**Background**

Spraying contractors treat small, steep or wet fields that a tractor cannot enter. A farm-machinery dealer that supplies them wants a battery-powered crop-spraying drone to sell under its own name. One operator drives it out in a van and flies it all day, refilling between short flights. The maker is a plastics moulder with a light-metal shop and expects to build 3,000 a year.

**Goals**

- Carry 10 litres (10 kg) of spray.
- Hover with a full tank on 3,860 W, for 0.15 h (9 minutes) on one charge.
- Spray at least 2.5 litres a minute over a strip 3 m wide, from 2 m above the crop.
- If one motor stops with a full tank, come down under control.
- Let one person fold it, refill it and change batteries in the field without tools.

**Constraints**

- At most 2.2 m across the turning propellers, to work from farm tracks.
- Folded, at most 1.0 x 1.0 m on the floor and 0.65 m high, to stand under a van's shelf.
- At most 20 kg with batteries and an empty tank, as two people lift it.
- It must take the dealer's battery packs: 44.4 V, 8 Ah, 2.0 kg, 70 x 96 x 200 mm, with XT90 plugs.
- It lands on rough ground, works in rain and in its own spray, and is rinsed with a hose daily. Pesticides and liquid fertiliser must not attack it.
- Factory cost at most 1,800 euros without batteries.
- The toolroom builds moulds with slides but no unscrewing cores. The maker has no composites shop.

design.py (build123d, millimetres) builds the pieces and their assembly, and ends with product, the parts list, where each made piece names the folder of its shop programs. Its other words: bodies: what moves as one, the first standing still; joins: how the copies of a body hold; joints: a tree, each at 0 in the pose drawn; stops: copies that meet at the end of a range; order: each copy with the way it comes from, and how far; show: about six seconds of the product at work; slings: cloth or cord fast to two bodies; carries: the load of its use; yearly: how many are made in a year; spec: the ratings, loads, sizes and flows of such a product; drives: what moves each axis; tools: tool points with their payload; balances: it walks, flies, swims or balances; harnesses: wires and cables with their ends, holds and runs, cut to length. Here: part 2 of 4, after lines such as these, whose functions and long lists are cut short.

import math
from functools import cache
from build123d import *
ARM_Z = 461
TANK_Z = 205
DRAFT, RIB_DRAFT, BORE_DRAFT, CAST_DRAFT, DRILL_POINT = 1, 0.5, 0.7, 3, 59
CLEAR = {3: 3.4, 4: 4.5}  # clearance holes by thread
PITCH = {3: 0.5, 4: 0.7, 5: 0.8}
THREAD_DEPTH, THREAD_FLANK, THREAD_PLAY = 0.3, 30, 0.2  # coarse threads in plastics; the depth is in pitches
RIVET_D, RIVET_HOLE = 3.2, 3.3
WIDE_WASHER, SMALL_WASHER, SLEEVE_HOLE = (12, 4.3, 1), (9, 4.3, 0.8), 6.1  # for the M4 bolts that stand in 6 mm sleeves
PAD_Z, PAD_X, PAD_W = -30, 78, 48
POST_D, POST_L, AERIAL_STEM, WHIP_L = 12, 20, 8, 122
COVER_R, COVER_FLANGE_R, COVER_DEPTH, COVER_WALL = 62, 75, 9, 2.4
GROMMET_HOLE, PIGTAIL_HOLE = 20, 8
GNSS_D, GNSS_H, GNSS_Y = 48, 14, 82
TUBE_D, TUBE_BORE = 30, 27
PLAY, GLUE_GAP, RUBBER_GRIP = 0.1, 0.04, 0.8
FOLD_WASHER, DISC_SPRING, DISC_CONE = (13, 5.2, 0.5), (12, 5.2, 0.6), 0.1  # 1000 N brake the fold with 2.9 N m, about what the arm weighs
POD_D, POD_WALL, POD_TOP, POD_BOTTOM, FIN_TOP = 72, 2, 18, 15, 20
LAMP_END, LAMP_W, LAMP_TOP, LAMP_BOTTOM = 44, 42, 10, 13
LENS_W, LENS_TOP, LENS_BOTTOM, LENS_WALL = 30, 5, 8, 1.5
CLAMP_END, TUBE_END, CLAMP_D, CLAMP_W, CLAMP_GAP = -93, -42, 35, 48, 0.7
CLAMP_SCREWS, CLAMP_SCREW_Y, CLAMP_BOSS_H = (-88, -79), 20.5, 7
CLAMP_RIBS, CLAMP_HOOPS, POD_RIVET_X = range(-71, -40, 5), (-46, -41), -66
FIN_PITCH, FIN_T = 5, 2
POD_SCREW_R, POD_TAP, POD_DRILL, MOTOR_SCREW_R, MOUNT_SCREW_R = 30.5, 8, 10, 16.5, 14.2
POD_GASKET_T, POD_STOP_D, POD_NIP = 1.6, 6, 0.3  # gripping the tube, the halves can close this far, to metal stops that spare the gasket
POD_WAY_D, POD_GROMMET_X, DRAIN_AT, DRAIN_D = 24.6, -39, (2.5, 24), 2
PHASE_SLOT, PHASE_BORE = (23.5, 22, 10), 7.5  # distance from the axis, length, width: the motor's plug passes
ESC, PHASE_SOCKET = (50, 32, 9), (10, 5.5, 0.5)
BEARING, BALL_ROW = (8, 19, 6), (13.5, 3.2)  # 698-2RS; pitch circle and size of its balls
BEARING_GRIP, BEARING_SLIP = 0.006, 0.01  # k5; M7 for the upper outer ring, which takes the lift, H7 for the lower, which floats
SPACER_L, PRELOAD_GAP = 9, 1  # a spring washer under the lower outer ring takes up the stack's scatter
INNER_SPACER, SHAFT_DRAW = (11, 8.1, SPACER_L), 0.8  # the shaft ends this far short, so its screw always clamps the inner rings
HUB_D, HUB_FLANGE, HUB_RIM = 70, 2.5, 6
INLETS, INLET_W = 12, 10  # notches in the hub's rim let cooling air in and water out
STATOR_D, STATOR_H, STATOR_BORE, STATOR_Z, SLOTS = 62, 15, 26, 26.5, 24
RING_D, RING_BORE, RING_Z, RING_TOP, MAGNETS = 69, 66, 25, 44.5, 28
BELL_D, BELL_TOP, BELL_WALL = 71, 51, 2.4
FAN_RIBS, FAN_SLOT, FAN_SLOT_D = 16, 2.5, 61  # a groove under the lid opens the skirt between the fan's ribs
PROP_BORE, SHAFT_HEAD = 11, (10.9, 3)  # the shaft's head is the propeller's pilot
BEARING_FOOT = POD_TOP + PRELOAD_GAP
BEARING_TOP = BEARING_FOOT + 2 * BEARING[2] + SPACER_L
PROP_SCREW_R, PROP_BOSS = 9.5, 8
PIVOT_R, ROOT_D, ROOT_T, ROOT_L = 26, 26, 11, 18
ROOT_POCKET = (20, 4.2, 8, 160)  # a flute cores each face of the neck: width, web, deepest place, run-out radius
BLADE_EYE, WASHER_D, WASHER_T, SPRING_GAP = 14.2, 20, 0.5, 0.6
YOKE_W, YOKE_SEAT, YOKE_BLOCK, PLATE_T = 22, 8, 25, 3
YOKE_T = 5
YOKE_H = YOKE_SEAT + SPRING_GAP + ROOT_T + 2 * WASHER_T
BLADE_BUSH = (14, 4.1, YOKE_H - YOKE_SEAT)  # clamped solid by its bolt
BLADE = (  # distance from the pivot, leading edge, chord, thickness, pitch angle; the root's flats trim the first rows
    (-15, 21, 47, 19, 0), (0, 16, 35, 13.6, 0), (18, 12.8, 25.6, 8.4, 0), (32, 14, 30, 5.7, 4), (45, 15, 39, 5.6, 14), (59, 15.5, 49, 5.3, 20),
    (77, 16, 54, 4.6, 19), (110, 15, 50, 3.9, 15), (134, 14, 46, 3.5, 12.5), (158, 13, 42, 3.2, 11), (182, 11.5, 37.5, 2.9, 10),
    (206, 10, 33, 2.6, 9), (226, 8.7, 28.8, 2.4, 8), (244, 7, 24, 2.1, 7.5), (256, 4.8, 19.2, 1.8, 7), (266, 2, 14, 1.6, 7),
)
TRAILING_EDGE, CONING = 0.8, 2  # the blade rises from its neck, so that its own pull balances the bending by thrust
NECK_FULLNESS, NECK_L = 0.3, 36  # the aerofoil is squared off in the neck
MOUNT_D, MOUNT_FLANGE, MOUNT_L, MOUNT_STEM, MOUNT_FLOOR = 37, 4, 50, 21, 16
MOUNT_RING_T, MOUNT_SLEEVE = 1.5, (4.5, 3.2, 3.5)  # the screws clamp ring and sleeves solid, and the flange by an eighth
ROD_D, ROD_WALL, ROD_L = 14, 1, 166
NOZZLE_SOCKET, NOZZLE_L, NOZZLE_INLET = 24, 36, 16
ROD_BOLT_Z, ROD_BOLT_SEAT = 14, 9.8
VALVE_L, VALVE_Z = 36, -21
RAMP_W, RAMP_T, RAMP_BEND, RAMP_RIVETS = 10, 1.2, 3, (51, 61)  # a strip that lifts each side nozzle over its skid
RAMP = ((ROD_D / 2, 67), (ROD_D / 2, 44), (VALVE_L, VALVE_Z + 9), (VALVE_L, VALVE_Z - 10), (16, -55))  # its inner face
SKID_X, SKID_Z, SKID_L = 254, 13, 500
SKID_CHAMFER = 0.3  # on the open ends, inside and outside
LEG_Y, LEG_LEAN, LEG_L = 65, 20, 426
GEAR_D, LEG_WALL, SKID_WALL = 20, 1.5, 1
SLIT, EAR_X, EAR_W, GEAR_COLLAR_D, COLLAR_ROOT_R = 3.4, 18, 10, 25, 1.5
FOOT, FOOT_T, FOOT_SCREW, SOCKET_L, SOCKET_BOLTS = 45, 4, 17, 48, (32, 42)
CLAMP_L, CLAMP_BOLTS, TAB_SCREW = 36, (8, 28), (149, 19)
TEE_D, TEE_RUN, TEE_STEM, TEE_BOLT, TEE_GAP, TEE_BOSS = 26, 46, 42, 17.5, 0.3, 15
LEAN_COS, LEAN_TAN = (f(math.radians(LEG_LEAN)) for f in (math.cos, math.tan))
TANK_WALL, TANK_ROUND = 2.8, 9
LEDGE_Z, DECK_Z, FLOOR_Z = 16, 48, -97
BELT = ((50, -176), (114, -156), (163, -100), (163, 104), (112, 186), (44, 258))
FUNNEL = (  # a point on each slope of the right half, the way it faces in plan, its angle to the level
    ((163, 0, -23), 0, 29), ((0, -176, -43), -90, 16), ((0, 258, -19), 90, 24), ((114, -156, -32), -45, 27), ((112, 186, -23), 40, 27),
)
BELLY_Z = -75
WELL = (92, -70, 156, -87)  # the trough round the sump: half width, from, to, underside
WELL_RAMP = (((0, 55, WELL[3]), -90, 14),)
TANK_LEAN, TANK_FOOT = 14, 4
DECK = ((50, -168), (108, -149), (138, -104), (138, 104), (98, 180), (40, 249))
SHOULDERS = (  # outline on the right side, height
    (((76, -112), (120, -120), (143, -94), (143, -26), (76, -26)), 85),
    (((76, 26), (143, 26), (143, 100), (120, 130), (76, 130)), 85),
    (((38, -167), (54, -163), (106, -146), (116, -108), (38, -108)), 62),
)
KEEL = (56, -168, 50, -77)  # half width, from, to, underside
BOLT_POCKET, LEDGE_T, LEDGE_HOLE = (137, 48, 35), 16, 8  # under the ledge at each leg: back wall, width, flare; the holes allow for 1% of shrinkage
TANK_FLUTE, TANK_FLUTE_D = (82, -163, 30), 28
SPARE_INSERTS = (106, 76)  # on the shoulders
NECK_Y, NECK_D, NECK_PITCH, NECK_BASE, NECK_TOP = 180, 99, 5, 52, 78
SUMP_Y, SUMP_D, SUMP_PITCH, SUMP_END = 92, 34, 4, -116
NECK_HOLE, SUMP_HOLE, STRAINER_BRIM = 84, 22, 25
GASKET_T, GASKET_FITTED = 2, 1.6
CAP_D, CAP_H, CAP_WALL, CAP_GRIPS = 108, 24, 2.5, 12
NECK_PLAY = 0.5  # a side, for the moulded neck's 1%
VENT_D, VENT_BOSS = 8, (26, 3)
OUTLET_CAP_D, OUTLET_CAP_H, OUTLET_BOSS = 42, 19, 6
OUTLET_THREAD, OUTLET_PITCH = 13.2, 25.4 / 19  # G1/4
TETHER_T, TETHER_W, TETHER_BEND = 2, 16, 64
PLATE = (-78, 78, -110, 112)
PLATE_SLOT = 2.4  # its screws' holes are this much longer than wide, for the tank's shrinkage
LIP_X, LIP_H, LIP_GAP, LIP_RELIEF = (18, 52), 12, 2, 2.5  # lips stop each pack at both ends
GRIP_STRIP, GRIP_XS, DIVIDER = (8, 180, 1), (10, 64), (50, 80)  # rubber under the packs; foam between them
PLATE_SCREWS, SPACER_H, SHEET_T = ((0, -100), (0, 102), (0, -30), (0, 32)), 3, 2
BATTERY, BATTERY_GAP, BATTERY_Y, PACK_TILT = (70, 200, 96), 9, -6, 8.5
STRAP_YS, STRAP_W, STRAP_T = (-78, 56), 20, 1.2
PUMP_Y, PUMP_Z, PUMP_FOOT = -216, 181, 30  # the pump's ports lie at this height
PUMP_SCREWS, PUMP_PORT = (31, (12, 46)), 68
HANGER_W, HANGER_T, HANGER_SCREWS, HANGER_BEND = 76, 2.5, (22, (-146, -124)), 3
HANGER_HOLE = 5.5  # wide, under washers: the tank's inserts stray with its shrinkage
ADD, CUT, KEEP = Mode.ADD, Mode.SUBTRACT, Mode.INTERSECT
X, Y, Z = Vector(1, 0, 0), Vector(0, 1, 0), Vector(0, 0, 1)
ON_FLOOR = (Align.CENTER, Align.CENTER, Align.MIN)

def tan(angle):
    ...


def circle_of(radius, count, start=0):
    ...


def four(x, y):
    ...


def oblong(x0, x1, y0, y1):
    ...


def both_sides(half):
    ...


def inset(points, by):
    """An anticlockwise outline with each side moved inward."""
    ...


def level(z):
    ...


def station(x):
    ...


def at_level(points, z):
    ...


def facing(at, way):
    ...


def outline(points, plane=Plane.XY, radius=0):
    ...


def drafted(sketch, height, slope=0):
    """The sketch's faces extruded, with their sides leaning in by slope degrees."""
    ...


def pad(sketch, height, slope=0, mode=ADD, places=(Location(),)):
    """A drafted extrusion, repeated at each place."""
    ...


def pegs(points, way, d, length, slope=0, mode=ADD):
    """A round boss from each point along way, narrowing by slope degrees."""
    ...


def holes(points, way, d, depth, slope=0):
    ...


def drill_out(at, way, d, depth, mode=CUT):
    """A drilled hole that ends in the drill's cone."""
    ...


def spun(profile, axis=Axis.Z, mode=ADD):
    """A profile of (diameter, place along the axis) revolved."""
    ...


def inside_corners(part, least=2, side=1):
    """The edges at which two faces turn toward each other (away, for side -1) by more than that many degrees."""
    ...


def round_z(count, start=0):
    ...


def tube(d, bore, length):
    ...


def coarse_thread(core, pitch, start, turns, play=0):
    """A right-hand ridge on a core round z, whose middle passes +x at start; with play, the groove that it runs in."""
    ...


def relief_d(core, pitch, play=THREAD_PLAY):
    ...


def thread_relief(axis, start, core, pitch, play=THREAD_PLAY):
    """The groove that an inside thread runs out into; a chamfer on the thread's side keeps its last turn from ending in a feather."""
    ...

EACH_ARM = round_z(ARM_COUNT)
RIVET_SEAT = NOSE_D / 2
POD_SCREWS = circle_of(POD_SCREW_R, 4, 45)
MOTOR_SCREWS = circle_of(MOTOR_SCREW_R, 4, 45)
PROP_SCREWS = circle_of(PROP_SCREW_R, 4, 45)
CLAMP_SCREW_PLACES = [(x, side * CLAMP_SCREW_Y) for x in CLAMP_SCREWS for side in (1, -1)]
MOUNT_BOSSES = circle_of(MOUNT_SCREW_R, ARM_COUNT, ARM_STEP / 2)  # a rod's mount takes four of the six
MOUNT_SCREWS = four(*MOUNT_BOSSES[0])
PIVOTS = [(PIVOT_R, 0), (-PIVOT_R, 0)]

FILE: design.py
POD_FLANGE = [(CLAMP_END + 0.5, -CLAMP_W / 2), (-52, -CLAMP_W / 2), (-20, -29), (-20, 29), (-52, CLAMP_W / 2), (CLAMP_END + 0.5, CLAMP_W / 2)]
GROMMET_SEAT = [(POD_WAY_D, POD_GROMMET_X + COVER_WALL + 0.3), (GROMMET_HOLE, POD_GROMMET_X + COVER_WALL), (GROMMET_HOLE, POD_GROMMET_X), (POD_WAY_D, POD_GROMMET_X - 0.3)]
POD_WAY = [(0, -25), (POD_WAY_D, -25), *GROMMET_SEAT, (TUBE_BORE, TUBE_END), (TUBE_D, TUBE_END), (TUBE_D, CLAMP_END + 0.8), (TUBE_D + 1.6, CLAMP_END), (0, CLAMP_END)]


def phase_slot(z, grow=0):
    x, length, width = PHASE_SLOT
    return outline(four(width / 2 + grow, length / 2 + grow), Plane((x, 0, z)), 2 + grow)


def pod_room(height, lamp):
    """The hollow of a pod half: controller bay, lamp bay, cable way and tube seat."""
    with BuildPart() as room:
        pegs([(0, 0, 0)], Z, POD_D - 2 * POD_WALL, height - POD_WALL, CAST_DRAFT)
        fillet(room.edges().sort_by(Axis.Z)[-1], 1)
        pad(outline(oblong(POD_SCREW_R - 3.2, POD_D, -3.2, 3.2), radius=3), height, -CAST_DRAFT / 2, CUT, round_z(4, 45))
        pad(outline(oblong(20, LAMP_END - POD_WALL, 4 - LAMP_W / 2, LAMP_W / 2 - 4)), lamp - POD_WALL, CAST_DRAFT)
        spun(POD_WAY, Axis.X)
        split(bisect_by=Plane.XY)
    return room.part


def lens_notch(depth):
    return drafted(outline(oblong(LAMP_END - 5, LAMP_END + 2, -LENS_W / 2 - 0.5, LENS_W / 2 + 0.5)), depth + PLAY, CAST_DRAFT)[0]


@cache
def pod_half(height, lamp, lens):
    """What both halves of the pod share; z = 0 is the middle of the gap that lets them clamp the tube."""
    with BuildPart() as neck:
        spun([(0, -30), (CLAMP_D - 6, -30), (CLAMP_D, -37), (CLAMP_D, CLAMP_END + 0.6), (CLAMP_D - 2, CLAMP_END), (0, CLAMP_END)], Axis.X)
        for x in CLAMP_HOOPS:
            spun([(TUBE_D, x - 1.2), (CLAMP_D + 2.4, x - 0.7), (CLAMP_D + 2.4, x + 0.7), (TUBE_D, x + 1.2)], Axis.X)
        split(bisect_by=Plane.XY)
        pad(outline(POD_FLANGE, radius=4), 3, CAST_DRAFT)
        pegs(at_level(CLAMP_SCREW_PLACES, 0), Z, 8, CLAMP_BOSS_H, CAST_DRAFT)
        with BuildPart():
            pad(outline(four(1.3, CLAMP_W / 2 - 0.5)), 14, 2, places=[Pos(x, 0) for x in CLAMP_RIBS])
            pad(outline(both_sides([(CLAMP_W / 2, 0), (CLAMP_W / 2, 4), (10, 13.5)]), station(CLAMP_END)), -CLAMP_END, mode=KEEP)
    with BuildPart() as half:
        pegs([(0, 0, 0)], Z, POD_D, height, CAST_DRAFT / 2)
        fillet(half.edges().sort_by(Axis.Z)[-1], 1)
        pad(outline(oblong(18, LAMP_END, -LAMP_W / 2, LAMP_W / 2), radius=4), lamp, CAST_DRAFT)
        pad(outline(four(8, POD_D / 2)), 2.5, DRAFT)
        add(neck.part)
        add(pod_room(height, lamp), mode=CUT)
        add(lens_notch(lens), mode=CUT)
        split(bisect_by=level(CLAMP_GAP))
        pegs(at_level(POD_SCREWS, CLAMP_GAP), -Z, POD_STOP_D, CLAMP_GAP - POD_NIP / 2, CAST_DRAFT)
    return half.part


def make_pod_housing(drilled=True):
    with BuildPart() as piece:
        add(pod_half(POD_TOP, LAMP_TOP, LENS_TOP))
        holes([(0, 0, POD_TOP)], -Z, BEARING[1] - 6, POD_WALL, CAST_DRAFT)
        pad(phase_slot(POD_TOP), -POD_WALL, CAST_DRAFT, CUT)
        pegs([(POD_RIVET_X, 0, RIVET_SEAT)], -Z, 7.5, 1.5, -15)
        if drilled:
            holes([(POD_RIVET_X, 0, 0)], Z, RIVET_HOLE, RIVET_SEAT)
            holes(at_level(MOTOR_SCREWS, POD_TOP), -Z, CLEAR[3], POD_WALL)
            holes(at_level(CLAMP_SCREW_PLACES, 0), Z, CLEAR[3], CLAMP_BOSS_H)
            holes(at_level(POD_SCREWS, 0), Z, 3, POD_TAP)
            holes(at_level(POD_SCREWS, 0), Z, 3 - PITCH[3], POD_DRILL)
    return piece.part


def make_pod_base(drilled=True):
    """Built with its fins upward."""
    with BuildPart() as fins:
        pad(outline(four(FIN_T / 2, POD_D / 2), level(POD_BOTTOM - 1)), FIN_TOP - POD_BOTTOM + 1, CAST_DRAFT, places=[Pos(k * FIN_PITCH, 0) for k in range(-6, 7)])
        pegs([(0, 0, POD_BOTTOM - 1)], Z, POD_D - 3, FIN_TOP, 25, KEEP)
        holes(at_level(POD_SCREWS, POD_BOTTOM - 1), Z, 9.6, FIN_TOP, -CAST_DRAFT)
    with BuildPart() as piece:
        add(pod_half(POD_BOTTOM, LAMP_BOTTOM, LENS_BOTTOM))
        add(fins.part)
        pegs(at_level(MOUNT_BOSSES, POD_BOTTOM), Z, 10, FIN_TOP - POD_BOTTOM, CAST_DRAFT)
        if drilled:
            holes(at_level(POD_SCREWS, 0), Z, CLEAR[3], POD_BOTTOM)
            holes(at_level(CLAMP_SCREW_PLACES, 0), Z, 3, CLAMP_BOSS_H)
            holes(at_level(MOUNT_BOSSES, 0), Z, 3, FIN_TOP)
            holes([(*DRAIN_AT, 0)], Z, DRAIN_D, FIN_TOP)
    return piece.part


def make_pod_gasket():
    """It seals one side of the pod's joint, from the lens to the tube, outside the stops"""
    with BuildPart() as piece:
        with BuildSketch():
            Circle(POD_D / 2)
            add(outline(oblong(0, LAMP_END, -LAMP_W / 2, LAMP_W / 2), radius=4))
            Polygon(*POD_FLANGE, align=None)
            Circle(POD_SCREW_R + POD_STOP_D / 2 + 2 * PLAY, mode=CUT)
            for opening in (oblong(0, LAMP_END - POD_WALL, 0, LAMP_W / 2 - 4), oblong(0, POD_D, 0, LENS_W / 2 + 0.5), [(x, d / 2) for d, x in POD_WAY]):
                Polygon(*opening, align=None, mode=CUT)
            Polygon(*oblong(TUBE_END - 8, POD_D, 0, POD_D), align=None, mode=KEEP)
        extrude(amount=POD_GASKET_T)
    return piece.part


def make_phase_grommet():
    """It stays on the motor's leads and plugs the slots of hub and housing; z = 0 is the hub's floor"""
    depth = HUB_FLANGE + POD_WALL
    with BuildPart() as piece:
        pad(phase_slot(0, 1.3), 1.2, DRAFT)
        pad(phase_slot(0, RUBBER_GRIP / 4), -depth, DRAFT)
        holes([(PHASE_SLOT[0], 0, -depth)], Z, PHASE_BORE, 2 * depth)
    return piece.part


def make_pod_lens():
    """z points out of the pod from the back of the flange, y up."""
    face = oblong(-LENS_W / 2, LENS_W / 2, -LENS_BOTTOM, LENS_TOP)
    with BuildPart() as piece:
        pad(outline(face, radius=2), 7.5, DRAFT)
        fillet(piece.edges().group_by(Axis.Z)[-1], 1.5)
        pad(outline(inset(face, -1.3), radius=2), 1.4)
        fillet(inside_corners(piece.part), LENS_WALL / 3)
        pad(outline(inset(face, LENS_WALL), radius=1), 6, DRAFT, CUT)
        fillet(inside_corners(piece.part), LENS_WALL / 2)
    return piece.part


def make_stator_hub(stock=0):
    """z = 0 is its foot. With stock it is the casting."""
    seat, top, floor = STATOR_Z - POD_TOP, STATOR_Z + STATOR_H - POD_TOP, BEARING_TOP - POD_TOP
    bore, lip = BEARING[1] - BEARING_GRIP, BEARING[1] - 3
    slip, step = BEARING[1] + BEARING_SLIP, floor - BEARING[2]
    inside = [(lip, top), (lip, floor), (bore, floor), (bore, step), (slip, step - 1), (slip, 0.4), (slip + 0.8, 0)]
    stem = [(STATOR_BORE - GLUE_GAP, seat), (STATOR_BORE - GLUE_GAP, top - 0.5), (STATOR_BORE - 1, top)]
    if stock:
        inside = [(lip - 2 * stock, top + stock), (bore - 2 * stock, -stock)]
        stem = [(STATOR_BORE + 3 * stock, seat + stock), (STATOR_BORE + stock, top + stock)]
    with BuildPart() as piece:
        spun([*inside, (HUB_D + 2 * stock, -stock), (HUB_D + stock, HUB_RIM), (HUB_D - 3.6, HUB_RIM), (HUB_D - 4.2, HUB_FLANGE + 0.8), (HUB_D - 5.8, HUB_FLANGE),
              (STATOR_BORE + 5, HUB_FLANGE), (STATOR_BORE + 3.4, HUB_FLANGE + 0.8), (STATOR_BORE + 3, seat + stock), *stem])
        pegs(at_level(MOTOR_SCREWS, 1), Z, 7, seat - 2, CAST_DRAFT)
        pad(phase_slot(HUB_FLANGE), -HUB_FLANGE - stock, CAST_DRAFT, CUT)
        pad(outline(oblong(HUB_D / 2 - 4, HUB_D, -INLET_W / 2, INLET_W / 2), level(HUB_FLANGE)), HUB_RIM, -2 * CAST_DRAFT, CUT, round_z(INLETS))
        if not stock:
            holes(at_level(MOTOR_SCREWS, 0), Z, 3, seat - 1)
    return piece.part


def make_shaft_spacer():
    return tube(*INNER_SPACER)


def make_bell(stock=0):
    """z = 0 is the propeller's seat. Its ribs draw air up through the stator and throw it out under the lid. With stock it is the casting."""
    shoulder, nose, boss = RING_TOP - BELL_TOP, BEARING_TOP - BELL_TOP, -PROP_BOSS
    foot, spigot = shoulder - 2.5, RING_BORE - GLUE_GAP
    bore = [(BEARING[0], nose), (BEARING[0], -0.5), (BEARING[0] + 1, 0)]
    skirt = [(RING_D, shoulder), (spigot, shoulder), (spigot, foot)]
    if stock:
        bore = [(BEARING[0] - 2 * stock, nose - stock), (BEARING[0] - 4 * stock, 0)]
        skirt = [(RING_D, shoulder - stock), (spigot + 2 * stock, shoulder - stock), (spigot + stock, foot)]
    with BuildPart() as piece:
        spun([*bore, (BELL_D + 2 * stock, 0), (BELL_D + stock, -BELL_WALL), (RING_D + 0.3, -BELL_WALL), *skirt, (RING_BORE - 3.6, foot), (RING_BORE - 4.4, -BELL_WALL - 1),
              (RING_BORE - 6.4, -BELL_WALL), (28, -BELL_WALL), (26, -BELL_WALL - 1), (25.4, boss), (12.6, boss), (11, nose - stock)])
        pad(outline(oblong(12, RING_BORE / 2 - 1, -1.1, 1.1), level(-1)), shoulder + 0.7, CAST_DRAFT, places=round_z(FAN_RIBS))
        if not stock:
            spun(oblong(FAN_SLOT_D, BELL_D, -BELL_WALL - FAN_SLOT, -BELL_WALL), mode=CUT)
            holes(at_level(PROP_SCREWS, 0), -Z, 3, -boss)
    return piece.part


SHAFT_L = BELL_TOP - BEARING_FOOT - SHAFT_DRAW
SHAFT_PRESS, SHAFT_JOURNAL = BEARING[0] + 0.04, BEARING[0] + BEARING_GRIP
SHAFT_SEAT, SHAFT_TAP, SHAFT_DRILL = 10, 9, 12


def make_motor_shaft():
    """z = 0 is the underside of its head."""
    head, high = SHAFT_HEAD
    with BuildPart() as piece:
        spun([(0, high), (head - 1, high), (head, high - 0.5), (head, 0), (SHAFT_PRESS, 0), (SHAFT_PRESS, -SHAFT_SEAT), (SHAFT_JOURNAL, -SHAFT_SEAT - 0.5),
              (SHAFT_JOURNAL, 0.4 - SHAFT_L), (SHAFT_JOURNAL - 0.8, -SHAFT_L), (0, -SHAFT_L)])
        holes([(0, 0, -SHAFT_L)], Z, 4, SHAFT_TAP)
        holes([(0, 0, -SHAFT_L)], Z, 3.3, SHAFT_DRILL)
    return piece.part


def make_propeller_hub(drilled=True):
    with BuildSketch() as plan:
        SlotCenterToCenter(2 * PIVOT_R, YOKE_W)
    with BuildPart() as piece:
        pad(plan.sketch, YOKE_T, CAST_DRAFT)
        pegs(at_level(PIVOTS, YOKE_T), Z, WASHER_D + 0.8, YOKE_SEAT - YOKE_T, CAST_DRAFT)
        pad(outline(four(YOKE_BLOCK / 2, YOKE_W / 2 - 0.4), level(YOKE_T), 3.5), YOKE_H - YOKE_T, CAST_DRAFT / 2)
        holes([(0, 0, 0)], Z, PROP_BORE - 0.4, YOKE_H, CAST_DRAFT)
        if drilled:
            holes([(0, 0, 0)], Z, PROP_BORE, YOKE_H)
            holes(at_level(PROP_SCREWS, 0), Z, 3.2, YOKE_H)
            holes(at_level(PIVOTS, 0), Z, 4, YOKE_SEAT)
    return piece.part


PROP_PLATE_HOLES = [*((p, 3.2) for p in PROP_SCREWS), *((p, 4.2) for p in PIVOTS), ((0, 0), 7)]
PROP_PLATE = both_sides([(11, -12.5), (PIVOT_R + 10, -10), (PIVOT_R + 10, 10), (11, 12.5)])
PROP_PLATE_R = 10


def make_propeller_plate():
    with BuildPart() as piece:
        pad(outline(PROP_PLATE, radius=PROP_PLATE_R), PLATE_T)
        for at, d in PROP_PLATE_HOLES:
            holes([(*at, 0)], Z, d, PLATE_T)
    return piece.part


def make_blade_bush():
    return tube(*BLADE_BUSH)


def blade_plane(row):
    """A blade station: the origin on the leading edge, x back along the chord, y toward the suction side."""
    x, lead, chord, thick, angle = row
    forward = Y.rotate(Axis.X, angle)
    return Plane(X * x + Z * max(x - ROOT_L, 0) * tan(CONING) + forward * lead, x_dir=-forward, z_dir=-X)


def make_ccw_blade():
    """The origin lies on its pivot; the leading edge faces +y. The neck swells into the root without a step."""
    steps, (width, web, deepest, radius) = (1, 0.92, 0.78, 0.6, 0.4, 0.24, 0.11, 0.03), ROOT_POCKET
    with BuildPart() as pocket:
        flute = outline(both_sides([(width / 2, web / 2), (width / 2 + 2, ROOT_T)]), station(deepest), 1.5)
        revolve(flute, Axis((deepest, 0, web / 2 + radius), Y))
        split(bisect_by=Plane.YZ)
        holes([(0, 0, ROOT_T)], -Z, WASHER_D - 1, ROOT_T, -CAST_DRAFT)
    with BuildPart() as piece:
        for row in BLADE:
            x, lead, chord, thick, angle = row
            fullness = min(max(x / NECK_L - 0.6, NECK_FULLNESS), 1)
            camber = min(angle / 7, 1) * 0.03 * chord

            def skin(u, side):
                half = (thick - TRAILING_EDGE / 2) / 2 * (2.6 * math.sqrt(u) * (1 - u)) ** fullness + TRAILING_EDGE / 2 * u
                return u * chord, 4 * camber * u * (1 - u) + side * half

            with BuildSketch(blade_plane(row)):
                with BuildLine():
                    Spline(*[skin(u, 1) for u in steps], (0, 0), *[skin(u, -1) for u in reversed(steps)])
                    Line(skin(1, -1), skin(1, 1))
                make_face()
        loft()
        with BuildPart(mode=KEEP):
            with BuildSketch(mode=Mode.PRIVATE) as root:
                Circle(ROOT_D / 2)
                Rectangle(ROOT_L + 1, ROOT_D, align=(Align.MIN, Align.CENTER))
            for side in (1, -1):
                pad(root.sketch, side * ROOT_T / 2, DRAFT)
            pad(outline(four(2 * ROOT_D, ROOT_D), station(ROOT_L)), BLADE[-1][0])
        add([pocket.part, pocket.part.mirror(Plane.XY)], mode=CUT)
        Cylinder(BLADE_EYE / 2, ROOT_T, mode=CUT)
    return piece.part


def make_cw_blade():
    with BuildPart() as piece:
        add(make_ccw_blade())
        mirror(about=Plane.XZ, mode=Mode.REPLACE)
    return piece.part


# ---------------------------------------------------------------- drop rods and landing gear
def make_rod_mount():
    """z = 0 is the face on the pod; the stem points along +z."""
    with BuildPart() as piece:
        spun([(0, MOUNT_FLOOR - 4), (10, MOUNT_FLOOR - 4), (11, 0), (MOUNT_D, 0), (MOUNT_D - 0.4, MOUNT_FLANGE), (MOUNT_STEM + 1, MOUNT_FLANGE),
              (MOUNT_STEM, MOUNT_FLANGE + 2), (MOUNT_STEM - 2, MOUNT_L), (ROD_D + 1, MOUNT_L), (ROD_D - RUBBER_GRIP, MOUNT_L - 1),
              (ROD_D - RUBBER_GRIP, MOUNT_FLOOR), (0, MOUNT_FLOOR)])
        holes(at_level(MOUNT_SCREWS, 0), Z, MOUNT_SLEEVE[0], MOUNT_FLANGE)
        holes([(MOUNT_STEM, 0, MOUNT_FLOOR + ROD_BOLT_Z)], -X, 3, 2 * MOUNT_STEM)
    return piece.part


MOUNT_RING_HOLES = [((0, 0), MOUNT_STEM + 1.2), *((p, MOUNT_SLEEVE[1]) for p in MOUNT_SCREWS)]
ROD_BOLTS = (ROD_BOLT_Z, ROD_L - ROD_BOLT_Z)


def make_mount_ring():
    with BuildPart() as piece:
        Cylinder(MOUNT_D / 2, MOUNT_RING_T, align=ON_FLOOR)
        for at, d in MOUNT_RING_HOLES:
            holes([(*at, 0)], Z, d, MOUNT_RING_T)
    return piece.part


def make_drop_rod():
    with BuildPart() as piece:
        add(tube(ROD_D, ROD_D - 2 * ROD_WALL, ROD_L))
        holes([(ROD_D / 2, 0, z) for z in ROD_BOLTS], -X, CLEAR[3], ROD_D)
    return piece.part


def make_side_drop_rod():
    with BuildPart() as piece:
        add(make_drop_rod())
        holes([(0, 0, z) for z in RAMP_RIVETS], X, RIVET_HOLE, ROD_D)
    return piece.part


def make_nozzle_ramp():
    """In the nozzle's frame; its flat lies on the end of the valve."""
    outer = inset(RAMP, RAMP_T)
    for end, near, side in ((0, 1, 1), (-1, -2, -1)):
        outer[end] = tuple(Vector(RAMP[end]) + Z.cross(Vector(RAMP[near]) - Vector(RAMP[end])).normalized() * side * RAMP_T)[:2]
    with BuildPart() as piece:
        with BuildSketch(Plane.XZ) as section:
            Polygon(*RAMP, *reversed(outer), align=None)
            for corners, radius in (((outer[1], *RAMP[2:4]), RAMP_BEND), ((RAMP[1], *outer[2:4]), RAMP_BEND + RAMP_T)):
                fillet([section.vertices().sort_by_distance(corner)[0] for corner in corners], radius)
        extrude(amount=RAMP_W / 2, both=True)
        holes([(0, 0, z) for z in RAMP_RIVETS], X, RIVET_HOLE, ROD_D)
    return piece.part


def make_leg():
    return tube(GEAR_D, GEAR_D - 2 * LEG_WALL, LEG_L)


SKID_HOLES = [(GEAR_D / 2, 0, SKID_L / 2 + side * LEG_Y) for side in (1, -1)]


def make_skid():
    with BuildPart() as piece:
        add(tube(GEAR_D, GEAR_D - 2 * SKID_WALL, SKID_L))
        chamfer(piece.edges().filter_by(GeomType.CIRCLE), SKID_CHAMFER)
        holes(SKID_HOLES, -X, CLEAR[3], GEAR_D)
    return piece.part


SOCKET_SEAT = Plane(Rot(0, -LEG_LEAN, 0))
CLAMP_SEAT = Plane(Rot(0, LEG_LEAN, 0))
SOCKET_ALONG, CLAMP_ALONG = ((z - SKID_Z) / LEAN_COS for z in (ARM_Z + PAD_Z, TANK_Z + LEDGE_Z))
SOCKET_STOP = SOCKET_ALONG - GEAR_D / 2 - LEG_L
TAB_X = TAB_SCREW[0] - SKID_X + (TANK_Z + LEDGE_Z - SKID_Z) * LEAN_TAN
TAB_HOLES = [(TAB_X, side * TAB_SCREW[1]) for side in (1, -1)]


def ear_points(length, heights, side):
    return [(EAR_X, side * (EAR_W / 2 + (length - z + 3) * tan(RIB_DRAFT)), z) for z in heights]


def leg_collar(seat, flange, screws, hole, length, floor, slit_depth, bolts, drilled):
    """A slit collar along z on a slanting flange; bolts through its ears draw it shut."""
    reach, mouth = length + 14, (0, 0, length)
    with BuildPart() as piece:
        pad(outline([(x * LEAN_COS, y) for x, y in flange], level(length - reach), 5), reach, RIB_DRAFT)
        split(bisect_by=seat.offset(FOOT_T), keep=Keep.BOTTOM)
        pegs([mouth], -Z, GEAR_COLLAR_D, reach, -BORE_DRAFT)
        pad(outline(oblong(8, EAR_X + 5, -EAR_W / 2, EAR_W / 2), level(length), 1.5), -reach, -RIB_DRAFT)
        split(bisect_by=seat)
        fillet(inside_corners(piece.part).filter_by(lambda edge: edge.center().X < EAR_X), COLLAR_ROOT_R)
        with BuildPart(mode=CUT):
            pad(outline(oblong(0, EAR_X + 8, -SLIT / 2, SLIT / 2), level(length)), -reach, RIB_DRAFT)
            split(bisect_by=seat.offset(FOOT_T - slit_depth))
        holes([mouth], -Z, GEAR_D - 0.4, reach, BORE_DRAFT)
        holes([mouth], -Z, GEAR_D + 1.2, 1, 45)
        if drilled:
            drill_out(mouth, -Z, GEAR_D, length - floor)
            holes([seat.from_local_coords(p) for p in screws], seat.z_dir, hole, FOOT_T)
            holes([(EAR_X, -EAR_W, z) for z in bolts], Y, CLEAR[3], 2 * EAR_W)
    return piece.part


def make_leg_socket(drilled=True):
    return leg_collar(SOCKET_SEAT, four(FOOT / 2, FOOT / 2), four(FOOT_SCREW, FOOT_SCREW), CLEAR[4], SOCKET_L, SOCKET_STOP, 0, SOCKET_BOLTS, drilled)


def make_tank_clamp(drilled=True):
    wide = TAB_SCREW[1] + 7
    tab = [(TAB_X - 6.5, -wide), (TAB_X + 8, -wide), (4, -15), (4, 15), (TAB_X + 8, wide), (TAB_X - 6.5, wide)]
    return leg_collar(CLAMP_SEAT, tab, TAB_HOLES, SLEEVE_HOLE, CLAMP_L, -10, FOOT_T + 1, CLAMP_BOLTS, drilled)

def make_tee_half():
    """The skid lies along x and the leg along y; two halves are bolted face to face."""
    bolts = [(side * TEE_BOLT, TEE_BOLT) for side in (1, -1)]
    with BuildPart() as piece:
        spun([(0, -TEE_RUN / 2 - 0.5), (TEE_D, -TEE_RUN / 2), (TEE_D, TEE_RUN / 2), (0, TEE_RUN / 2 + 0.5)], Axis.X)
        spun([(0, 0), (TEE_D - 0.6, 0), (TEE_D - 0.6, TEE_STEM), (0, TEE_STEM + 0.5)], Axis.Y)
        web = both_sides([(TEE_RUN / 2 - 0.5, 0), (TEE_RUN / 2 - 0.5, TEE_BOLT + 4), (8, TEE_STEM - 4)])
        pad(outline(web, radius=3), EAR_W / 2 - 0.5, DRAFT)
        pegs([(0, 0, TEE_BOSS)], -Z, 7, 4.5, -10)
        split(bisect_by=level(TEE_GAP))
        holes([(-TEE_RUN, 0, 0)], X, GEAR_D, 2 * TEE_RUN)
        holes([(0, GEAR_D / 4, 0)], Y, GEAR_D, TEE_STEM)
        holes(at_level([*bolts, (0, 0)], 0), Z, CLEAR[3], TEE_BOSS)
    return piece.part


# ---------------------------------------------------------------- tank and what it carries
CAP_Z, OUTLET_Z = NECK_TOP + GASKET_FITTED, SUMP_END - GASKET_FITTED
TANK_BOLTS = [(x, y + side * TAB_SCREW[1]) for x, y in four(TAB_SCREW[0], LEG_Y) for side in (1, -1)]
UNDER_LEDGE = LEDGE_Z - LEDGE_T
TANK_INSERTS = [
    *at_level(four(*SPARE_INSERTS), SHOULDERS[0][1]),
    *at_level(PLATE_SCREWS, DECK_Z),
    *((side * HANGER_SCREWS[0], y, DECK_Z) for y in HANGER_SCREWS[1] for side in (1, -1)),
]


def tank_block(points, z0, z1, lean, wall, slopes=(), buried=True):
    """One rounded, faceted block of the tank, or the room in it."""
    way = math.copysign(1, z1 - z0)
    with BuildPart() as block:
        pad(outline(inset(points, wall / math.cos(math.radians(lean))), level(z0)), z1 - way * wall - z0, lean)
        for (x, y, z), heading, angle in slopes:
            for side in (1, -1) if x else (1,):
                out = (-Z).rotate(Axis.Y, -angle).rotate(Axis.Z, heading if side > 0 else 180 - heading)
                split(bisect_by=Plane((side * x, y, z), z_dir=out).offset(-wall), keep=Keep.BOTTOM)
        foot = block.edges().filter_by_position(Axis.Z, z0 - 0.1, z0 + 0.1) if buried else []
        fillet([edge for edge in block.edges() if edge not in foot], TANK_ROUND - wall)
    return block.part


@cache
def tank_form(wall):
    """The tank's outer shape, or the room inside a wall of that thickness."""
    with BuildPart() as pin:
        pegs([(0, 0, 1)], -Z, 5 + 2 * wall, 10.5 + wall)
        if wall:
            fillet(pin.edges().sort_by(Axis.Z)[0], wall + 0.6)
            pegs([(0, 0, 1 - wall)], -Z, 9 + 2 * wall, 3, 45)
    with BuildPart() as pocket:
        back, width, flare = BOLT_POCKET
        mouth = width / 2 + width * tan(flare)
        plan = [(back, -width / 2), (back + width, -mouth), (back + width, mouth), (back, width / 2)]
        pad(outline(inset(plan, -wall), level(UNDER_LEDGE + wall), TANK_ROUND + wall), BELLY_Z, -CAST_DRAFT)
        fillet(pocket.edges().group_by(Axis.Z)[-1], 3.5 + wall)
    with BuildPart() as flute:
        pegs([TANK_FLUTE], (-0.3 * tan(TANK_LEAN), tan(TANK_LEAN), 1), TANK_FLUTE_D + 2 * wall, DECK_Z)
        pegs([TANK_FLUTE], (0.3 * tan(TANK_LEAN), -tan(TANK_LEAN), -1), TANK_FLUTE_D + 2 * wall, 11 + wall, 35)
    with BuildPart() as form:
        add(tank_block(both_sides(BELT), LEDGE_Z - wall, BELLY_Z, 2, wall, FUNNEL, buried=False))
        for (half, start, end, underside), slopes in ((KEEL, ()), (WELL, WELL_RAMP)):
            add(tank_block(oblong(-half, half, start, end), -10, underside, TANK_LEAN, wall, slopes))
        pegs([(0, SUMP_Y, WELL[3] + 6 + wall)], -Z, 92 - wall, WELL[3] + 6 - FLOOR_Z, 55)
        add(tank_block(both_sides(DECK), TANK_FOOT, DECK_Z, TANK_LEAN, wall))
        for points, height in SHOULDERS:
            shoulder = tank_block(points, TANK_FOOT + 1, height, TANK_LEAN - 4, wall)
            add([shoulder, shoulder.mirror(Plane.YZ)])
        add([side * Pos(0, y) * pocket.part for side in round_z(2) for y in (-LEG_Y, LEG_Y)], mode=CUT)
        add([flute.part, flute.part.mirror(Plane.YZ)], mode=CUT)
        holes(at_level(TANK_BOLTS, UNDER_LEDGE), Z, LEDGE_HOLE + 2 * wall, LEDGE_T)
        for y, d, z0, z1 in ((NECK_Y, NECK_D + 18, LEDGE_Z, NECK_BASE), (NECK_Y, NECK_D, LEDGE_Z, NECK_TOP), (SUMP_Y, SUMP_D, FLOOR_Z + 10, SUMP_END)):
            way = Z * math.copysign(1, z1 - z0)
            with BuildPart() as neck:
                pegs([(0, y, z0)], way, d - 2 * wall, abs(z1 - z0) - wall)
                fillet(neck.edges().sort_by(Axis((0, 0, 0), way))[-1], 3.2 - wall / 2)
        if wall:
            pegs([(0, NECK_Y, NECK_BASE - wall)], Z, NECK_D - 0.8 * wall, wall, 45)
            holes(at_level(TANK_BOLTS, LEDGE_Z - wall / 2), -Z, LEDGE_HOLE + 3.5 * wall, 2 * wall, 35)
        else:
            for y, d, pitch, start in ((NECK_Y, NECK_D, NECK_PITCH, CAP_Z - 4 * NECK_PITCH), (SUMP_Y, SUMP_D, SUMP_PITCH, OUTLET_Z + 2 * SUMP_PITCH)):
                for turn in coarse_thread(d, pitch, start, 2):
                    add(Pos(0, y) * turn)
        add([Pos(at) * pin.part for at in TANK_INSERTS], mode=CUT)
    return form.part


def make_tank():
    with BuildPart() as piece:
        add(tank_form(0))
        add(tank_form(TANK_WALL), mode=CUT)
        holes([(0, NECK_Y, NECK_TOP)], -Z, NECK_HOLE, 2 * TANK_WALL)
        holes([(0, SUMP_Y, SUMP_END)], Z, SUMP_HOLE, 2 * TANK_WALL)
    return piece.part


def screw_cap(d, core, pitch, height, threaded, play=THREAD_PLAY):
    """A cap with finger ribs; z = 0 is the inside of its top."""
    rim, bore, mouth = CAP_WALL - height, core + 2 * play, relief_d(core, pitch, play)
    with BuildPart() as cap:
        spun([(0, 0), (bore, 0), (bore + 0.4, rim + 1), (mouth, rim), (d, rim), (d - 1, CAP_WALL - 2), (d - 5, CAP_WALL), (0, CAP_WALL)])
        if threaded:  # cut after moulding, in place of an unscrewing core
            thread_relief(Axis.Z, -1.5 * pitch, core, pitch, play)
            for turn in coarse_thread(core, pitch, -5 * pitch, 4, play):
                add(turn, mode=CUT)
        width = d * 0.7 / CAP_GRIPS
        grip = [(d / 2 - 1.5, -width - 1.5), (d / 2 + 0.9, -width + 0.5), (d / 2 + 0.9, width - 0.5), (d / 2 - 1.5, width + 1.5)]
        pad(outline(grip, level(rim)), height - 3, DRAFT, places=round_z(CAP_GRIPS))
    return cap.part


def make_filler_cap(threaded=True):
    boss, high = VENT_BOSS
    with BuildPart() as piece:
        add(screw_cap(CAP_D, NECK_D, NECK_PITCH, CAP_H, threaded, NECK_PLAY))
        with BuildSketch(level(CAP_WALL)):
            Circle(CAP_D / 2 - 10)
            Circle(boss / 2 + 5, mode=CUT)
            for angle in (45, 135):
                Rectangle(CAP_D, 9, angle, mode=CUT)
        extrude(amount=-0.8, mode=CUT)
        pegs([(0, 0, CAP_WALL)], Z, boss, high, 10)
        holes([(0, 0, 0)], Z, boss - 5, high, 10)
        holes([(0, 0, 0)], Z, VENT_D, CAP_WALL + high)
    return piece.part


def make_outlet_cap(threaded=True):
    with BuildPart() as piece:
        add(screw_cap(OUTLET_CAP_D, SUMP_D, SUMP_PITCH, OUTLET_CAP_H, threaded))
        pegs([(0, 0, CAP_WALL)], Z, OUTLET_THREAD + 6, OUTLET_BOSS, DRAFT)
        if threaded:
            holes([(0, 0, 0)], Z, OUTLET_THREAD, OUTLET_CAP_H)
        else:
            holes([(0, 0, 0)], Z, OUTLET_THREAD - 2, OUTLET_CAP_H, RIB_DRAFT)
    return piece.part


def make_filler_gasket():
    return tube(NECK_D + 2 * NECK_PLAY + RUBBER_GRIP, NECK_HOLE, GASKET_T)


def make_outlet_gasket():
    return tube(SUMP_D + 2 * THREAD_PLAY + RUBBER_GRIP, STRAINER_BRIM, GASKET_T)


TETHER_RISE = CAP_Z + CAP_WALL + VENT_BOSS[1] - NECK_BASE
TETHER_EYES = ((NECK_D + 15, NECK_D + 1.5), (VENT_BOSS[0], VENT_D + 4.4))


def make_cap_tether():
    """A ring round the neck, a loop, and an eye under the vent's head."""
    with BuildPart() as piece:
        for z, (outer, inner) in zip((0, TETHER_RISE), TETHER_EYES):
            with BuildSketch(level(z)):
                Circle(outer / 2)
                Rectangle(TETHER_BEND, TETHER_W, align=(Align.MIN, Align.CENTER))
                Circle(inner / 2, mode=CUT)
            extrude(amount=TETHER_T)
        strap = outline(oblong(-TETHER_W / 2, TETHER_W / 2, 0, TETHER_T), station(TETHER_BEND))
        revolve(strap, Axis((TETHER_BEND, 0, (TETHER_RISE + TETHER_T) / 2), -Y), 180)
    return piece.part


STRAP_X = BATTERY[0] + BATTERY_GAP / 2
LIP_ROOT = BATTERY[1] / 2 + LIP_GAP - SHEET_T  # from the packs' middle to where a lip's bend starts
LIPS = [Pos(0, BATTERY_Y) * end * Pos(side * sum(LIP_X) / 2, LIP_ROOT) for end in round_z(2) for side in (1, -1)]
LIP_W = LIP_X[1] - LIP_X[0]


def battery_deck():
    """The flat part of the battery plate, notched for its lips."""
    with BuildSketch() as deck:
        add(outline(oblong(*PLATE), radius=12))
        for side in (1, -1):
            with Locations(*[(side * 36, y) for y in range(BATTERY_Y - 72, BATTERY_Y + 73, 18)]):
                SlotOverall(48, 6, rotation=side * 35, mode=CUT)
            with Locations(*[(side * (STRAP_X + 4), y) for y in STRAP_YS]):
                RectangleRounded(8, STRAP_W + 4, 1.5, mode=CUT)
        with Locations(*PLATE_SCREWS):
            SlotCenterToCenter(PLATE_SLOT, CLEAR[4], 90, mode=CUT)
        with Locations(*LIPS):
            Rectangle(LIP_W + 2 * LIP_RELIEF, 2 * LIP_H, align=(Align.CENTER, Align.MIN), mode=CUT)
    return deck.sketch


def make_battery_plate():
    with BuildPart() as lip:
        revolve(outline(oblong(-LIP_W / 2, LIP_W / 2, 0, SHEET_T), Plane.XZ), Axis((0, 0, 2 * SHEET_T), X), 90)
        pad(outline(oblong(-LIP_W / 2, LIP_W / 2, SHEET_T, 2 * SHEET_T), level(2 * SHEET_T)), LIP_H - 2 * SHEET_T)
    with BuildPart() as piece:
        extrude(battery_deck(), SHEET_T)
        add([place * lip.part for place in LIPS])
    return piece.part


HANGER_FACE = PUMP_Y + PUMP_FOOT
HANGER_END = HANGER_SCREWS[1][-1] + 9
HANGER_DROP = PUMP_Z + PUMP_SCREWS[1][0] - 9 - TANK_Z - DECK_Z
PUMP_BOLTS = [(side * PUMP_SCREWS[0], PUMP_Z + z) for z in PUMP_SCREWS[1] for side in (1, -1)]


def make_pump_bracket():
    """z = 0 is the tank's deck."""
    inner = HANGER_FACE + HANGER_T
    with BuildPart() as piece:
        with BuildSketch(Plane.YZ) as section:
            Polygon((HANGER_END, 0), (HANGER_END, HANGER_T), (HANGER_FACE, HANGER_T), (HANGER_FACE, HANGER_DROP), (inner, HANGER_DROP), (inner, 0), align=None)
            fillet(section.vertices().sort_by_distance((inner, 0))[0], HANGER_BEND)
            fillet(section.vertices().sort_by_distance((HANGER_FACE, HANGER_T))[0], HANGER_BEND + HANGER_T)
        extrude(amount=HANGER_W / 2, both=True)
        holes([(x, y, 0) for x, y, z in TANK_INSERTS[-4:]], Z, HANGER_HOLE, HANGER_T)
        holes([(x, HANGER_FACE, z - TANK_Z - DECK_Z) for x, z in PUMP_BOLTS], Y, CLEAR[4], HANGER_T)
    return piece.part


# ---------------------------------------------------------------- standard parts and bought units
def key_socket(across, z, depth):
    pad(outline(circle_of(across / math.sqrt(3), 6), level(z)), -depth, mode=CUT)


def shank(d, length):
    return [(0, -length), (0.76 * d, -length), (d, 0.12 * d - length), (d, 0)]


@cache
def cap_screw(d, length):
    """ISO 4762"""
    head, key = {3: (5.5, 2.5), 4: (7, 3), 5: (8.5, 4)}[d]
    with BuildPart() as piece:
        spun([*shank(d, length), (head, 0), (head, 0.9 * d), (0.9 * head, d), (0, d)])
        key_socket(key, d, 0.55 * d)
    return piece.part


@cache
def button_screw(d, length):
    """ISO 7380"""
    with BuildPart() as piece:
        with BuildSketch(Plane.XZ):
            with BuildLine():
                Polyline((0.4 * d, 0.55 * d), (0, 0.55 * d), *[(w / 2, z) for w, z in shank(d, length)], (0.95 * d, 0), (0.95 * d, 0.08 * d))
                RadiusArc((0.4 * d, 0.55 * d), (0.95 * d, 0.08 * d), d)
            make_face()
        revolve(axis=Axis.Z)
        key_socket((d + 1) / 2, 0.55 * d, 0.35 * d)
    return piece.part


@cache
def tapping_screw(length):
    """2.9 mm pan head"""
    with BuildPart() as piece:
        spun([(0, -length), (0.6, -length), (2.9, 2.3 - length), (2.9, 0), (5.5, 0), (5.5, 1.4), (3.6, 2.4), (0, 2.4)])
        pad(outline(four(1.4, 0.35), level(2.4)), -1.3, mode=CUT, places=round_z(4)[:2])
    return piece.part


@cache
def lock_nut(d):
    """ISO 10511"""
    flats, high, top = {3: (5.5, 2.4, 4), 4: (7, 3.2, 5), 5: (8, 4.7, 6.2)}[d]
    with BuildPart() as piece:
        pad(outline(circle_of(flats / math.sqrt(3), 6)), high)
        pegs([(0, 0, high)], Z, 0.94 * flats, top - high, 15)
        holes([(0, 0, 0)], Z, d, top)
    return piece.part


@cache
def insert(d, length):
    with BuildPart() as piece:
        spun([(d, 0), (d + 1, 0), (d + 1, -length), (d, -length)])
    return piece.part


def ring(d, bore, length):
    with BuildPart() as piece:
        add(tube(d, bore, length))
        chamfer(piece.edges().filter_by(GeomType.CIRCLE), 0.3)
    return piece.part


def make_bearing_ring(inner):
    (bore, d, width), (pitch, ball) = BEARING, BALL_ROW
    with BuildPart() as piece:
        add(ring(pitch - 2, bore, width) if inner else ring(d, pitch - 1.5, width))
        with Locations((0, 0, width / 2)):
            Torus(pitch / 2, ball / 2 + (0.02 if inner else 0), mode=CUT if inner else Mode.ADD)
    return piece.part


def curved_washer(d, bore, thick, gap):
    """A spring washer, drawn 0.2 higher than it sits."""
    bow = gap + 0.2 - thick
    radius = (d / 2) ** 2 / (2 * bow) + bow / 2
    with BuildPart() as piece:
        add(tube(d, bore, 2 * gap))
        with Locations(facing((0, 0, bow - radius), X)):
            Cylinder(radius + thick, 2 * d, mode=KEEP)
            Cylinder(radius, 2 * d, mode=CUT)
    return piece.part


def make_blade_spring():
    return curved_washer(WASHER_D, BLADE_EYE, 0.3, SPRING_GAP)


def make_bearing_spring():
    return curved_washer(BEARING[1] - 0.4, BEARING[1] - 4.5, 0.3, PRELOAD_GAP)


def make_hinge_spring():
    """A disc spring, as it sits."""
    d, bore, thick = DISC_SPRING
    with BuildPart() as piece:
        spun([(bore, DISC_CONE), (d, 0), (d, thick), (bore, thick + DISC_CONE)])
    return piece.part


def blind_rivet(grip):
    """As set; z = 0 is the underside of its head."""
    with BuildPart() as piece:
        tail = [(0, -grip - 2.6), (RIVET_D - 0.6, -grip - 2.6), (RIVET_D + 1.4, -grip - 1.4), (RIVET_D + 1.4, -grip - 0.6), (RIVET_D, -grip - 0.2)]
        spun([*tail, (RIVET_D, 0), (2 * RIVET_D, 0), (2 * RIVET_D, 0.3), (RIVET_D, 1), (1.8, 1), (1.8, 0), (0, 0)])
    return piece.part


def make_stator():
    with BuildPart() as piece:
        add(ring(STATOR_BORE + 10, STATOR_BORE, STATOR_H))
        tooth = [(17, -1.3), (29.6, -1.3), (29.6, -3.2), (STATOR_D / 2 - 0.2, -3.2), (STATOR_D / 2 - 0.2, 3.2), (29.6, 3.2), (29.6, 1.3), (17, 1.3)]
        pad(outline(tooth), STATOR_H, places=round_z(SLOTS))
        pad(outline([(20.5, -2.4), (29, -3.4), (29, 3.4), (20.5, 2.4)], level(-2)), STATOR_H + 4, places=round_z(SLOTS))
    return piece.part


def make_magnet_ring():
    with BuildPart() as piece:
        add(tube(RING_D, RING_BORE, RING_TOP - RING_Z))
        pad(outline(oblong(STATOR_D / 2 + 0.3, RING_BORE / 2 + 0.2, -3, 3), level(STATOR_Z - RING_Z)), STATOR_H, places=round_z(MAGNETS))
    return piece.part


ESC_Z = POD_WALL - POD_BOTTOM
ESC_TOP, ESC_LEADS = ESC_Z + ESC[2], -ESC[0] / 2
LAMP_SOCKET = (ESC[0] / 2, 8, ESC_TOP - 3.2)
LENS_X = LAMP_END - POD_WALL - 2


def make_speed_controller():
    """A potted board with sockets for motor and lamp, and the block where its leads leave; drawn in the pod's frame."""
    x, y, z = PHASE_SOCKET
    with BuildPart() as piece:
        pad(outline(four(ESC[0] / 2, ESC[1] / 2), level(ESC_Z), 3), ESC[2])
        pad(outline(oblong(ESC_LEADS, ESC_LEADS + 4, -7, 7), level(ESC_TOP)), 9)
        pad(outline(oblong(x, x + 9, y - 10.5, y + 10.5), level(ESC_TOP)), 9.5)
        pad(outline(oblong(y - 9.6, y + 9.6, z - 4.1, z + 4.1), station(x)), 8.1, mode=CUT)
        with Locations(LAMP_SOCKET):
            Box(6.4, 4.1, 4.5, mode=CUT)
    return piece.part


def make_pod_lamp():
    with BuildPart() as piece:
        pad(outline(oblong(-LENS_W / 2, LENS_W / 2, -LENS_BOTTOM, LENS_TOP)), -1.2)
        pad(outline(four(2.5, 2.5)), 1.6, places=[Pos(x, (LENS_TOP - LENS_BOTTOM) / 2) for x in (-8, 0, 8)])
    return piece.part


def push_fit(at, way, hose, length):
    """A push-fit port for that hose, with its collet; at is its mouth."""
    way = Vector(way)
    pegs([Vector(at) - way * length], way, hose + 6, length - 3)
    pegs([Vector(at) - way * 3], way, hose + 2.5, 1.5)
    pegs([Vector(at) - way * 1.5], way, hose + 6.5, 1.5)


NOZZLE_PORT = (0, NOZZLE_INLET, 6)


def make_nozzle_body():
    """z = 0 is the end of the drop rod."""
    with BuildPart() as piece:
        spun([(0, NOZZLE_SOCKET), (18, NOZZLE_SOCKET), (20, -8), (16, -10), (16, -NOZZLE_L - 12), (0, -NOZZLE_L - 12)])
        for d, mode in ((7, ADD), (CLEAR[3], CUT)):
            pegs([(ROD_BOLT_SEAT, 0, ROD_BOLT_Z)], -X, d, 2 * ROD_BOLT_SEAT, mode=mode)
        holes([(0, 0, 0)], Z, ROD_D + PLAY, NOZZLE_SOCKET)
        spun([(0, 0), (14, 0), (14, 8), (26, 9), (26, 24), (18, 26), (16, VALVE_L), (0, VALVE_L)], Axis((0, 0, VALVE_Z), X))
        pegs([(11, y, z + VALVE_Z) for y, z in circle_of(12.6, 8)], X, 3, 12)
        pegs([(0, 0, -9)], Y, 8, NOZZLE_INLET)
        push_fit(NOZZLE_PORT, Z, 6, 21)
        holes([NOZZLE_PORT], -Z, 4, 18)
        holes([(0, 0, -9)], Y, 3, NOZZLE_INLET)
        holes([(0, 0, -6)], -Z, 4, NOZZLE_L + 6)
    return piece.part


def make_nozzle_cap():
    """A bayonet cap with its fan tip."""
    with BuildPart() as piece:
        spun([(0, -12), (16, -12), (16, 0), (23, 0), (25, -3), (25, -15), (17, -22), (10, -22), (8, -28), (0, -28)])
        pad(outline(oblong(11, 14.5, -1.3, 1.3), level(-3)), -13, places=round_z(8))
        pad(outline([(0, -25), (1, -28), (-1, -28)], station(-6)), 12, mode=CUT)
        holes([(0, 0, -12)], -Z, 4, 15, 6)
    return piece.part


PORT, PORT_DEPTH = 19, 13  # from the middle of a fitting to its mouths; how far a hose or stem goes in


def make_hose_tee():
    with BuildPart() as piece:
        Box(15, 15, 15)
        fillet(piece.edges(), 3)
        for way in (X, -X, -Z):
            push_fit(way * PORT, way, 8, PORT - 7.2)
            holes([way * PORT], -way, 8, PORT_DEPTH)
        holes([X * PORT], -X, 5, 2 * PORT)
        holes([(0, 0, 0)], -Z, 4.6, PORT)
    return piece.part


def make_hose_reducer():
    with BuildPart() as piece:
        push_fit(Z * PORT, Z, 8, PORT)
        push_fit(-Z * PORT, -Z, 6, PORT)
        holes([Z * PORT], -Z, 4, 2 * PORT)
    return piece.part


ELBOW_DROP, ELBOW_REACH = 28, 30


def make_outlet_elbow():
    with BuildPart() as piece:
        pegs([(0, 0, 0)], Z, OUTLET_THREAD, CAP_WALL + OUTLET_BOSS)
        pad(outline(circle_of(9.8, 6)), -6)
        pegs([(0, 0, -6)], -Z, 15, ELBOW_DROP + 2)
        push_fit((ELBOW_REACH, 0, -ELBOW_DROP), X, 12, ELBOW_REACH)
        holes([(0, 0, -ELBOW_DROP - 4)], Z, 9, 2 * ELBOW_DROP)
        holes([(0, 0, -ELBOW_DROP)], X, 7.5, ELBOW_REACH)
    return piece.part


def make_strainer():
    """Its brim lies inside the gasket, shut in between sump and outlet cap."""
    with BuildPart() as piece:
        spun([(15, 0), (STRAINER_BRIM, 0), (STRAINER_BRIM, GASKET_FITTED), (18, GASKET_FITTED), (16, 30), (0, 30), (0, 29), (14, 29)])
        pad(outline(four(10, 0.4), level(3)), 24, mode=CUT, places=round_z(12)[:6])
    return piece.part


def make_vent_valve():
    """z = 0 is the top of the cap's boss."""
    with BuildPart() as piece:
        barb = [(VENT_D - 2, -6), (VENT_D - 0.6, -6), (VENT_D + 0.7, -CAP_WALL - 0.05), (VENT_D, -CAP_WALL - 0.05)]
        spun([*barb, (VENT_D, 0), (VENT_D + 4, 0), (VENT_D + 4, TETHER_T + 0.2), (28, TETHER_T + 0.2), (27, 7), (2, 7), (2, 5), (VENT_D - 2, 5)])
    return piece.part


METER_L, METER_LEAD = 72, (16, 0, 24)


def make_flow_meter():
    """The liquid enters at the top; the stem at z = 0 plugs into a tee."""
    with BuildPart() as piece:
        spun([(0, -PORT_DEPTH), (8.05, -PORT_DEPTH), (8.05, 0), (12, 0), (14, 12), (24, 16), (24, 46), (18, 50), (0, 50)])
        push_fit((0, 0, METER_L), Z, 12, METER_L - 50)
        pad(outline(oblong(8, 16, -6, 6), level(18), 2), 12)
        holes([(0, 0, -PORT_DEPTH)], Z, 5, METER_L + PORT_DEPTH)
    return piece.part


METER_OFFSET = GEAR_D / 2 + 12


def make_meter_tie():
    with BuildPart() as piece:
        for grow, mode in ((1.2, ADD), (0, CUT)):
            with BuildSketch():
                Circle(GEAR_D / 2 + grow)
                with Locations((-METER_OFFSET, 0)):
                    Circle(12 + grow)
                Polygon((0, GEAR_D / 2 + grow), (-METER_OFFSET, 12 + grow), (-METER_OFFSET, -12 - grow), (0, -GEAR_D / 2 - grow), align=None)
            extrude(amount=4.6, mode=mode)
    return piece.part


PUMP_LEAD = (24, -6, 52)


def make_pump():
    """The origin lies between its ports; the motor stands above the head."""
    with BuildPart() as piece:
        pad(outline(oblong(-25, 25, -24, PUMP_FOOT - 6), level(-8), 5), 54)
        pad(outline(oblong(-19, 19, -19, 15), level(-8), 3), -22)
        pad(outline(oblong(-12, 12, 6, 34), Plane.XZ.offset(24), 4), 5, 10)
        pegs([(x, -24, z) for x in (-17, 17) for z in (-1, 19, 39)], -Y, 5.5, 2)
        spun([(0, 46), (47, 46), (47, 58), (52, 60), (52, 116), (46, 121), (0, 121)])
        pegs([(0, PUMP_LEAD[1], PUMP_LEAD[2])], X, 8, PUMP_LEAD[0])
        pad(outline(oblong(-HANGER_W / 2, HANGER_W / 2, 4, 54), Plane.XZ.offset(-PUMP_FOOT), 6), 6)
        holes([(x, PUMP_FOOT, z - PUMP_Z) for x, z in PUMP_BOLTS], -Y, CLEAR[4], 6)
        for way in (X, -X):
            pegs([(0, 0, 0)], way, 13, PUMP_PORT - 20)
            push_fit(way * PUMP_PORT, way, 12, 22)
            holes([way * PUMP_PORT], -way, 8, PUMP_PORT - 10)
        spun([(0, 12), (26, 12), (26, 28), (6.1, 28), (6.1, 70), (47, 70), (47, 114), (0, 114)], mode=CUT)
    return piece.part


def make_pump_rotor():
    with BuildPart() as piece:
        spun([(0, 12), (6, 12), (6, 110), (38, 110), (38, 74), (45, 74), (45, 113.9), (0, 113.9)])
        pegs([(1.5, 0, 16)], Z, 19, 8)
    return piece.part


def case(size, sockets=()):
    """A module's housing with its JST GH sockets."""
    with BuildPart() as piece:
        pad(outline(four(size[0] / 2, size[1] / 2), radius=3), size[2])
        chamfer(piece.edges().group_by(Axis.Z)[-1], 0.8)
        for x, side, pins in sockets:
            with Locations((x, side * size[1] / 2, size[2] / 2)):
                Box(1.25 * pins + 1.6, 6.4, 4.5, mode=CUT)
    return piece.part


def make_gnss_receiver():
    with BuildPart() as piece:
        Cylinder(GNSS_D / 2, GNSS_H, align=ON_FLOOR)
        fillet(piece.edges().sort_by(Axis.Z)[-1], 5)
    return piece.part


STATUS_LAMP = (22, 18, 7)


def make_battery():
    wide, long, high = BATTERY
    with BuildPart() as piece:
        pad(outline(oblong(-wide / 2, wide / 2, 0, high), Plane.XZ.offset(-long / 2), 4), long)
        for side in (1, -1):
            pad(outline(oblong(6 - wide / 2, wide / 2 - 6, 6, high - 6), Plane.XZ.offset(side * long / 2), 5), -side * 2, mode=CUT)
    return piece.part


def make_battery_strap():
    """z = 0 is the underside of the battery plate."""
    loop = oblong(-STRAP_X - 0.2, STRAP_X + 0.2, 0, SHEET_T + GRIP_STRIP[2] + BATTERY[2])
    with BuildPart() as piece:
        pad(outline(inset(loop, -STRAP_T), Plane.XZ.offset(-STRAP_W / 2), 1.4), STRAP_W)
        pad(outline(loop, Plane.XZ.offset(-STRAP_W / 2), 0.2), STRAP_W, mode=CUT)
    return piece.part


PLUG_L = 26


def make_power_plug():
    """Half of an XT90 pair, with its wire cover; z = 0 is the mating face."""
    with BuildPart() as piece:
        pad(outline([(-10.5, -5), (7, -5), (10.5, -2), (10.5, 2), (7, 5), (-10.5, 5)]), 16)
        pad(outline(four(11.3, 5.8), level(16), 2), PLUG_L - 16, 6)
    return piece.part


def grommet(hole, bore):
    """z = 0 is the outside of the wall that it sits in."""
    with BuildPart() as piece:
        spun([(bore, -1.5), (hole + 4, -1.5), (hole + 4, 0), (hole, 0), (hole, COVER_WALL), (hole + 3, COVER_WALL), (hole, COVER_WALL + 1.5), (bore, COVER_WALL + 1.5)])
    return piece.part


def block(size):
    with BuildPart() as piece:
        Box(*size, align=ON_FLOOR)
    return piece.part


def make_aerial():
    """A dipole on a knuckle; z = 0 is the end of its post, and the whip hangs along -y."""
    with BuildPart() as piece:
        spun([(0, -AERIAL_STEM), (7, -AERIAL_STEM), (7, 0), (11, 0), (11, 16), (0, 16)])
        spun([(0, 0), (10, 0), (10, -34), (8.5, -38), (7, 1 - WHIP_L), (5, -WHIP_L), (0, -WHIP_L)], Axis((0, 0, 10), Y))
    return piece.part


# ---------------------------------------------------------------- places
FLIP = Rot(180, 0, 0)
BODY, TANK, PUMP = Pos(0, 0, ARM_Z), Pos(0, 0, TANK_Z), Pos(0, PUMP_Y, PUMP_Z)
ARMS = [BODY * place for place in EACH_ARM]
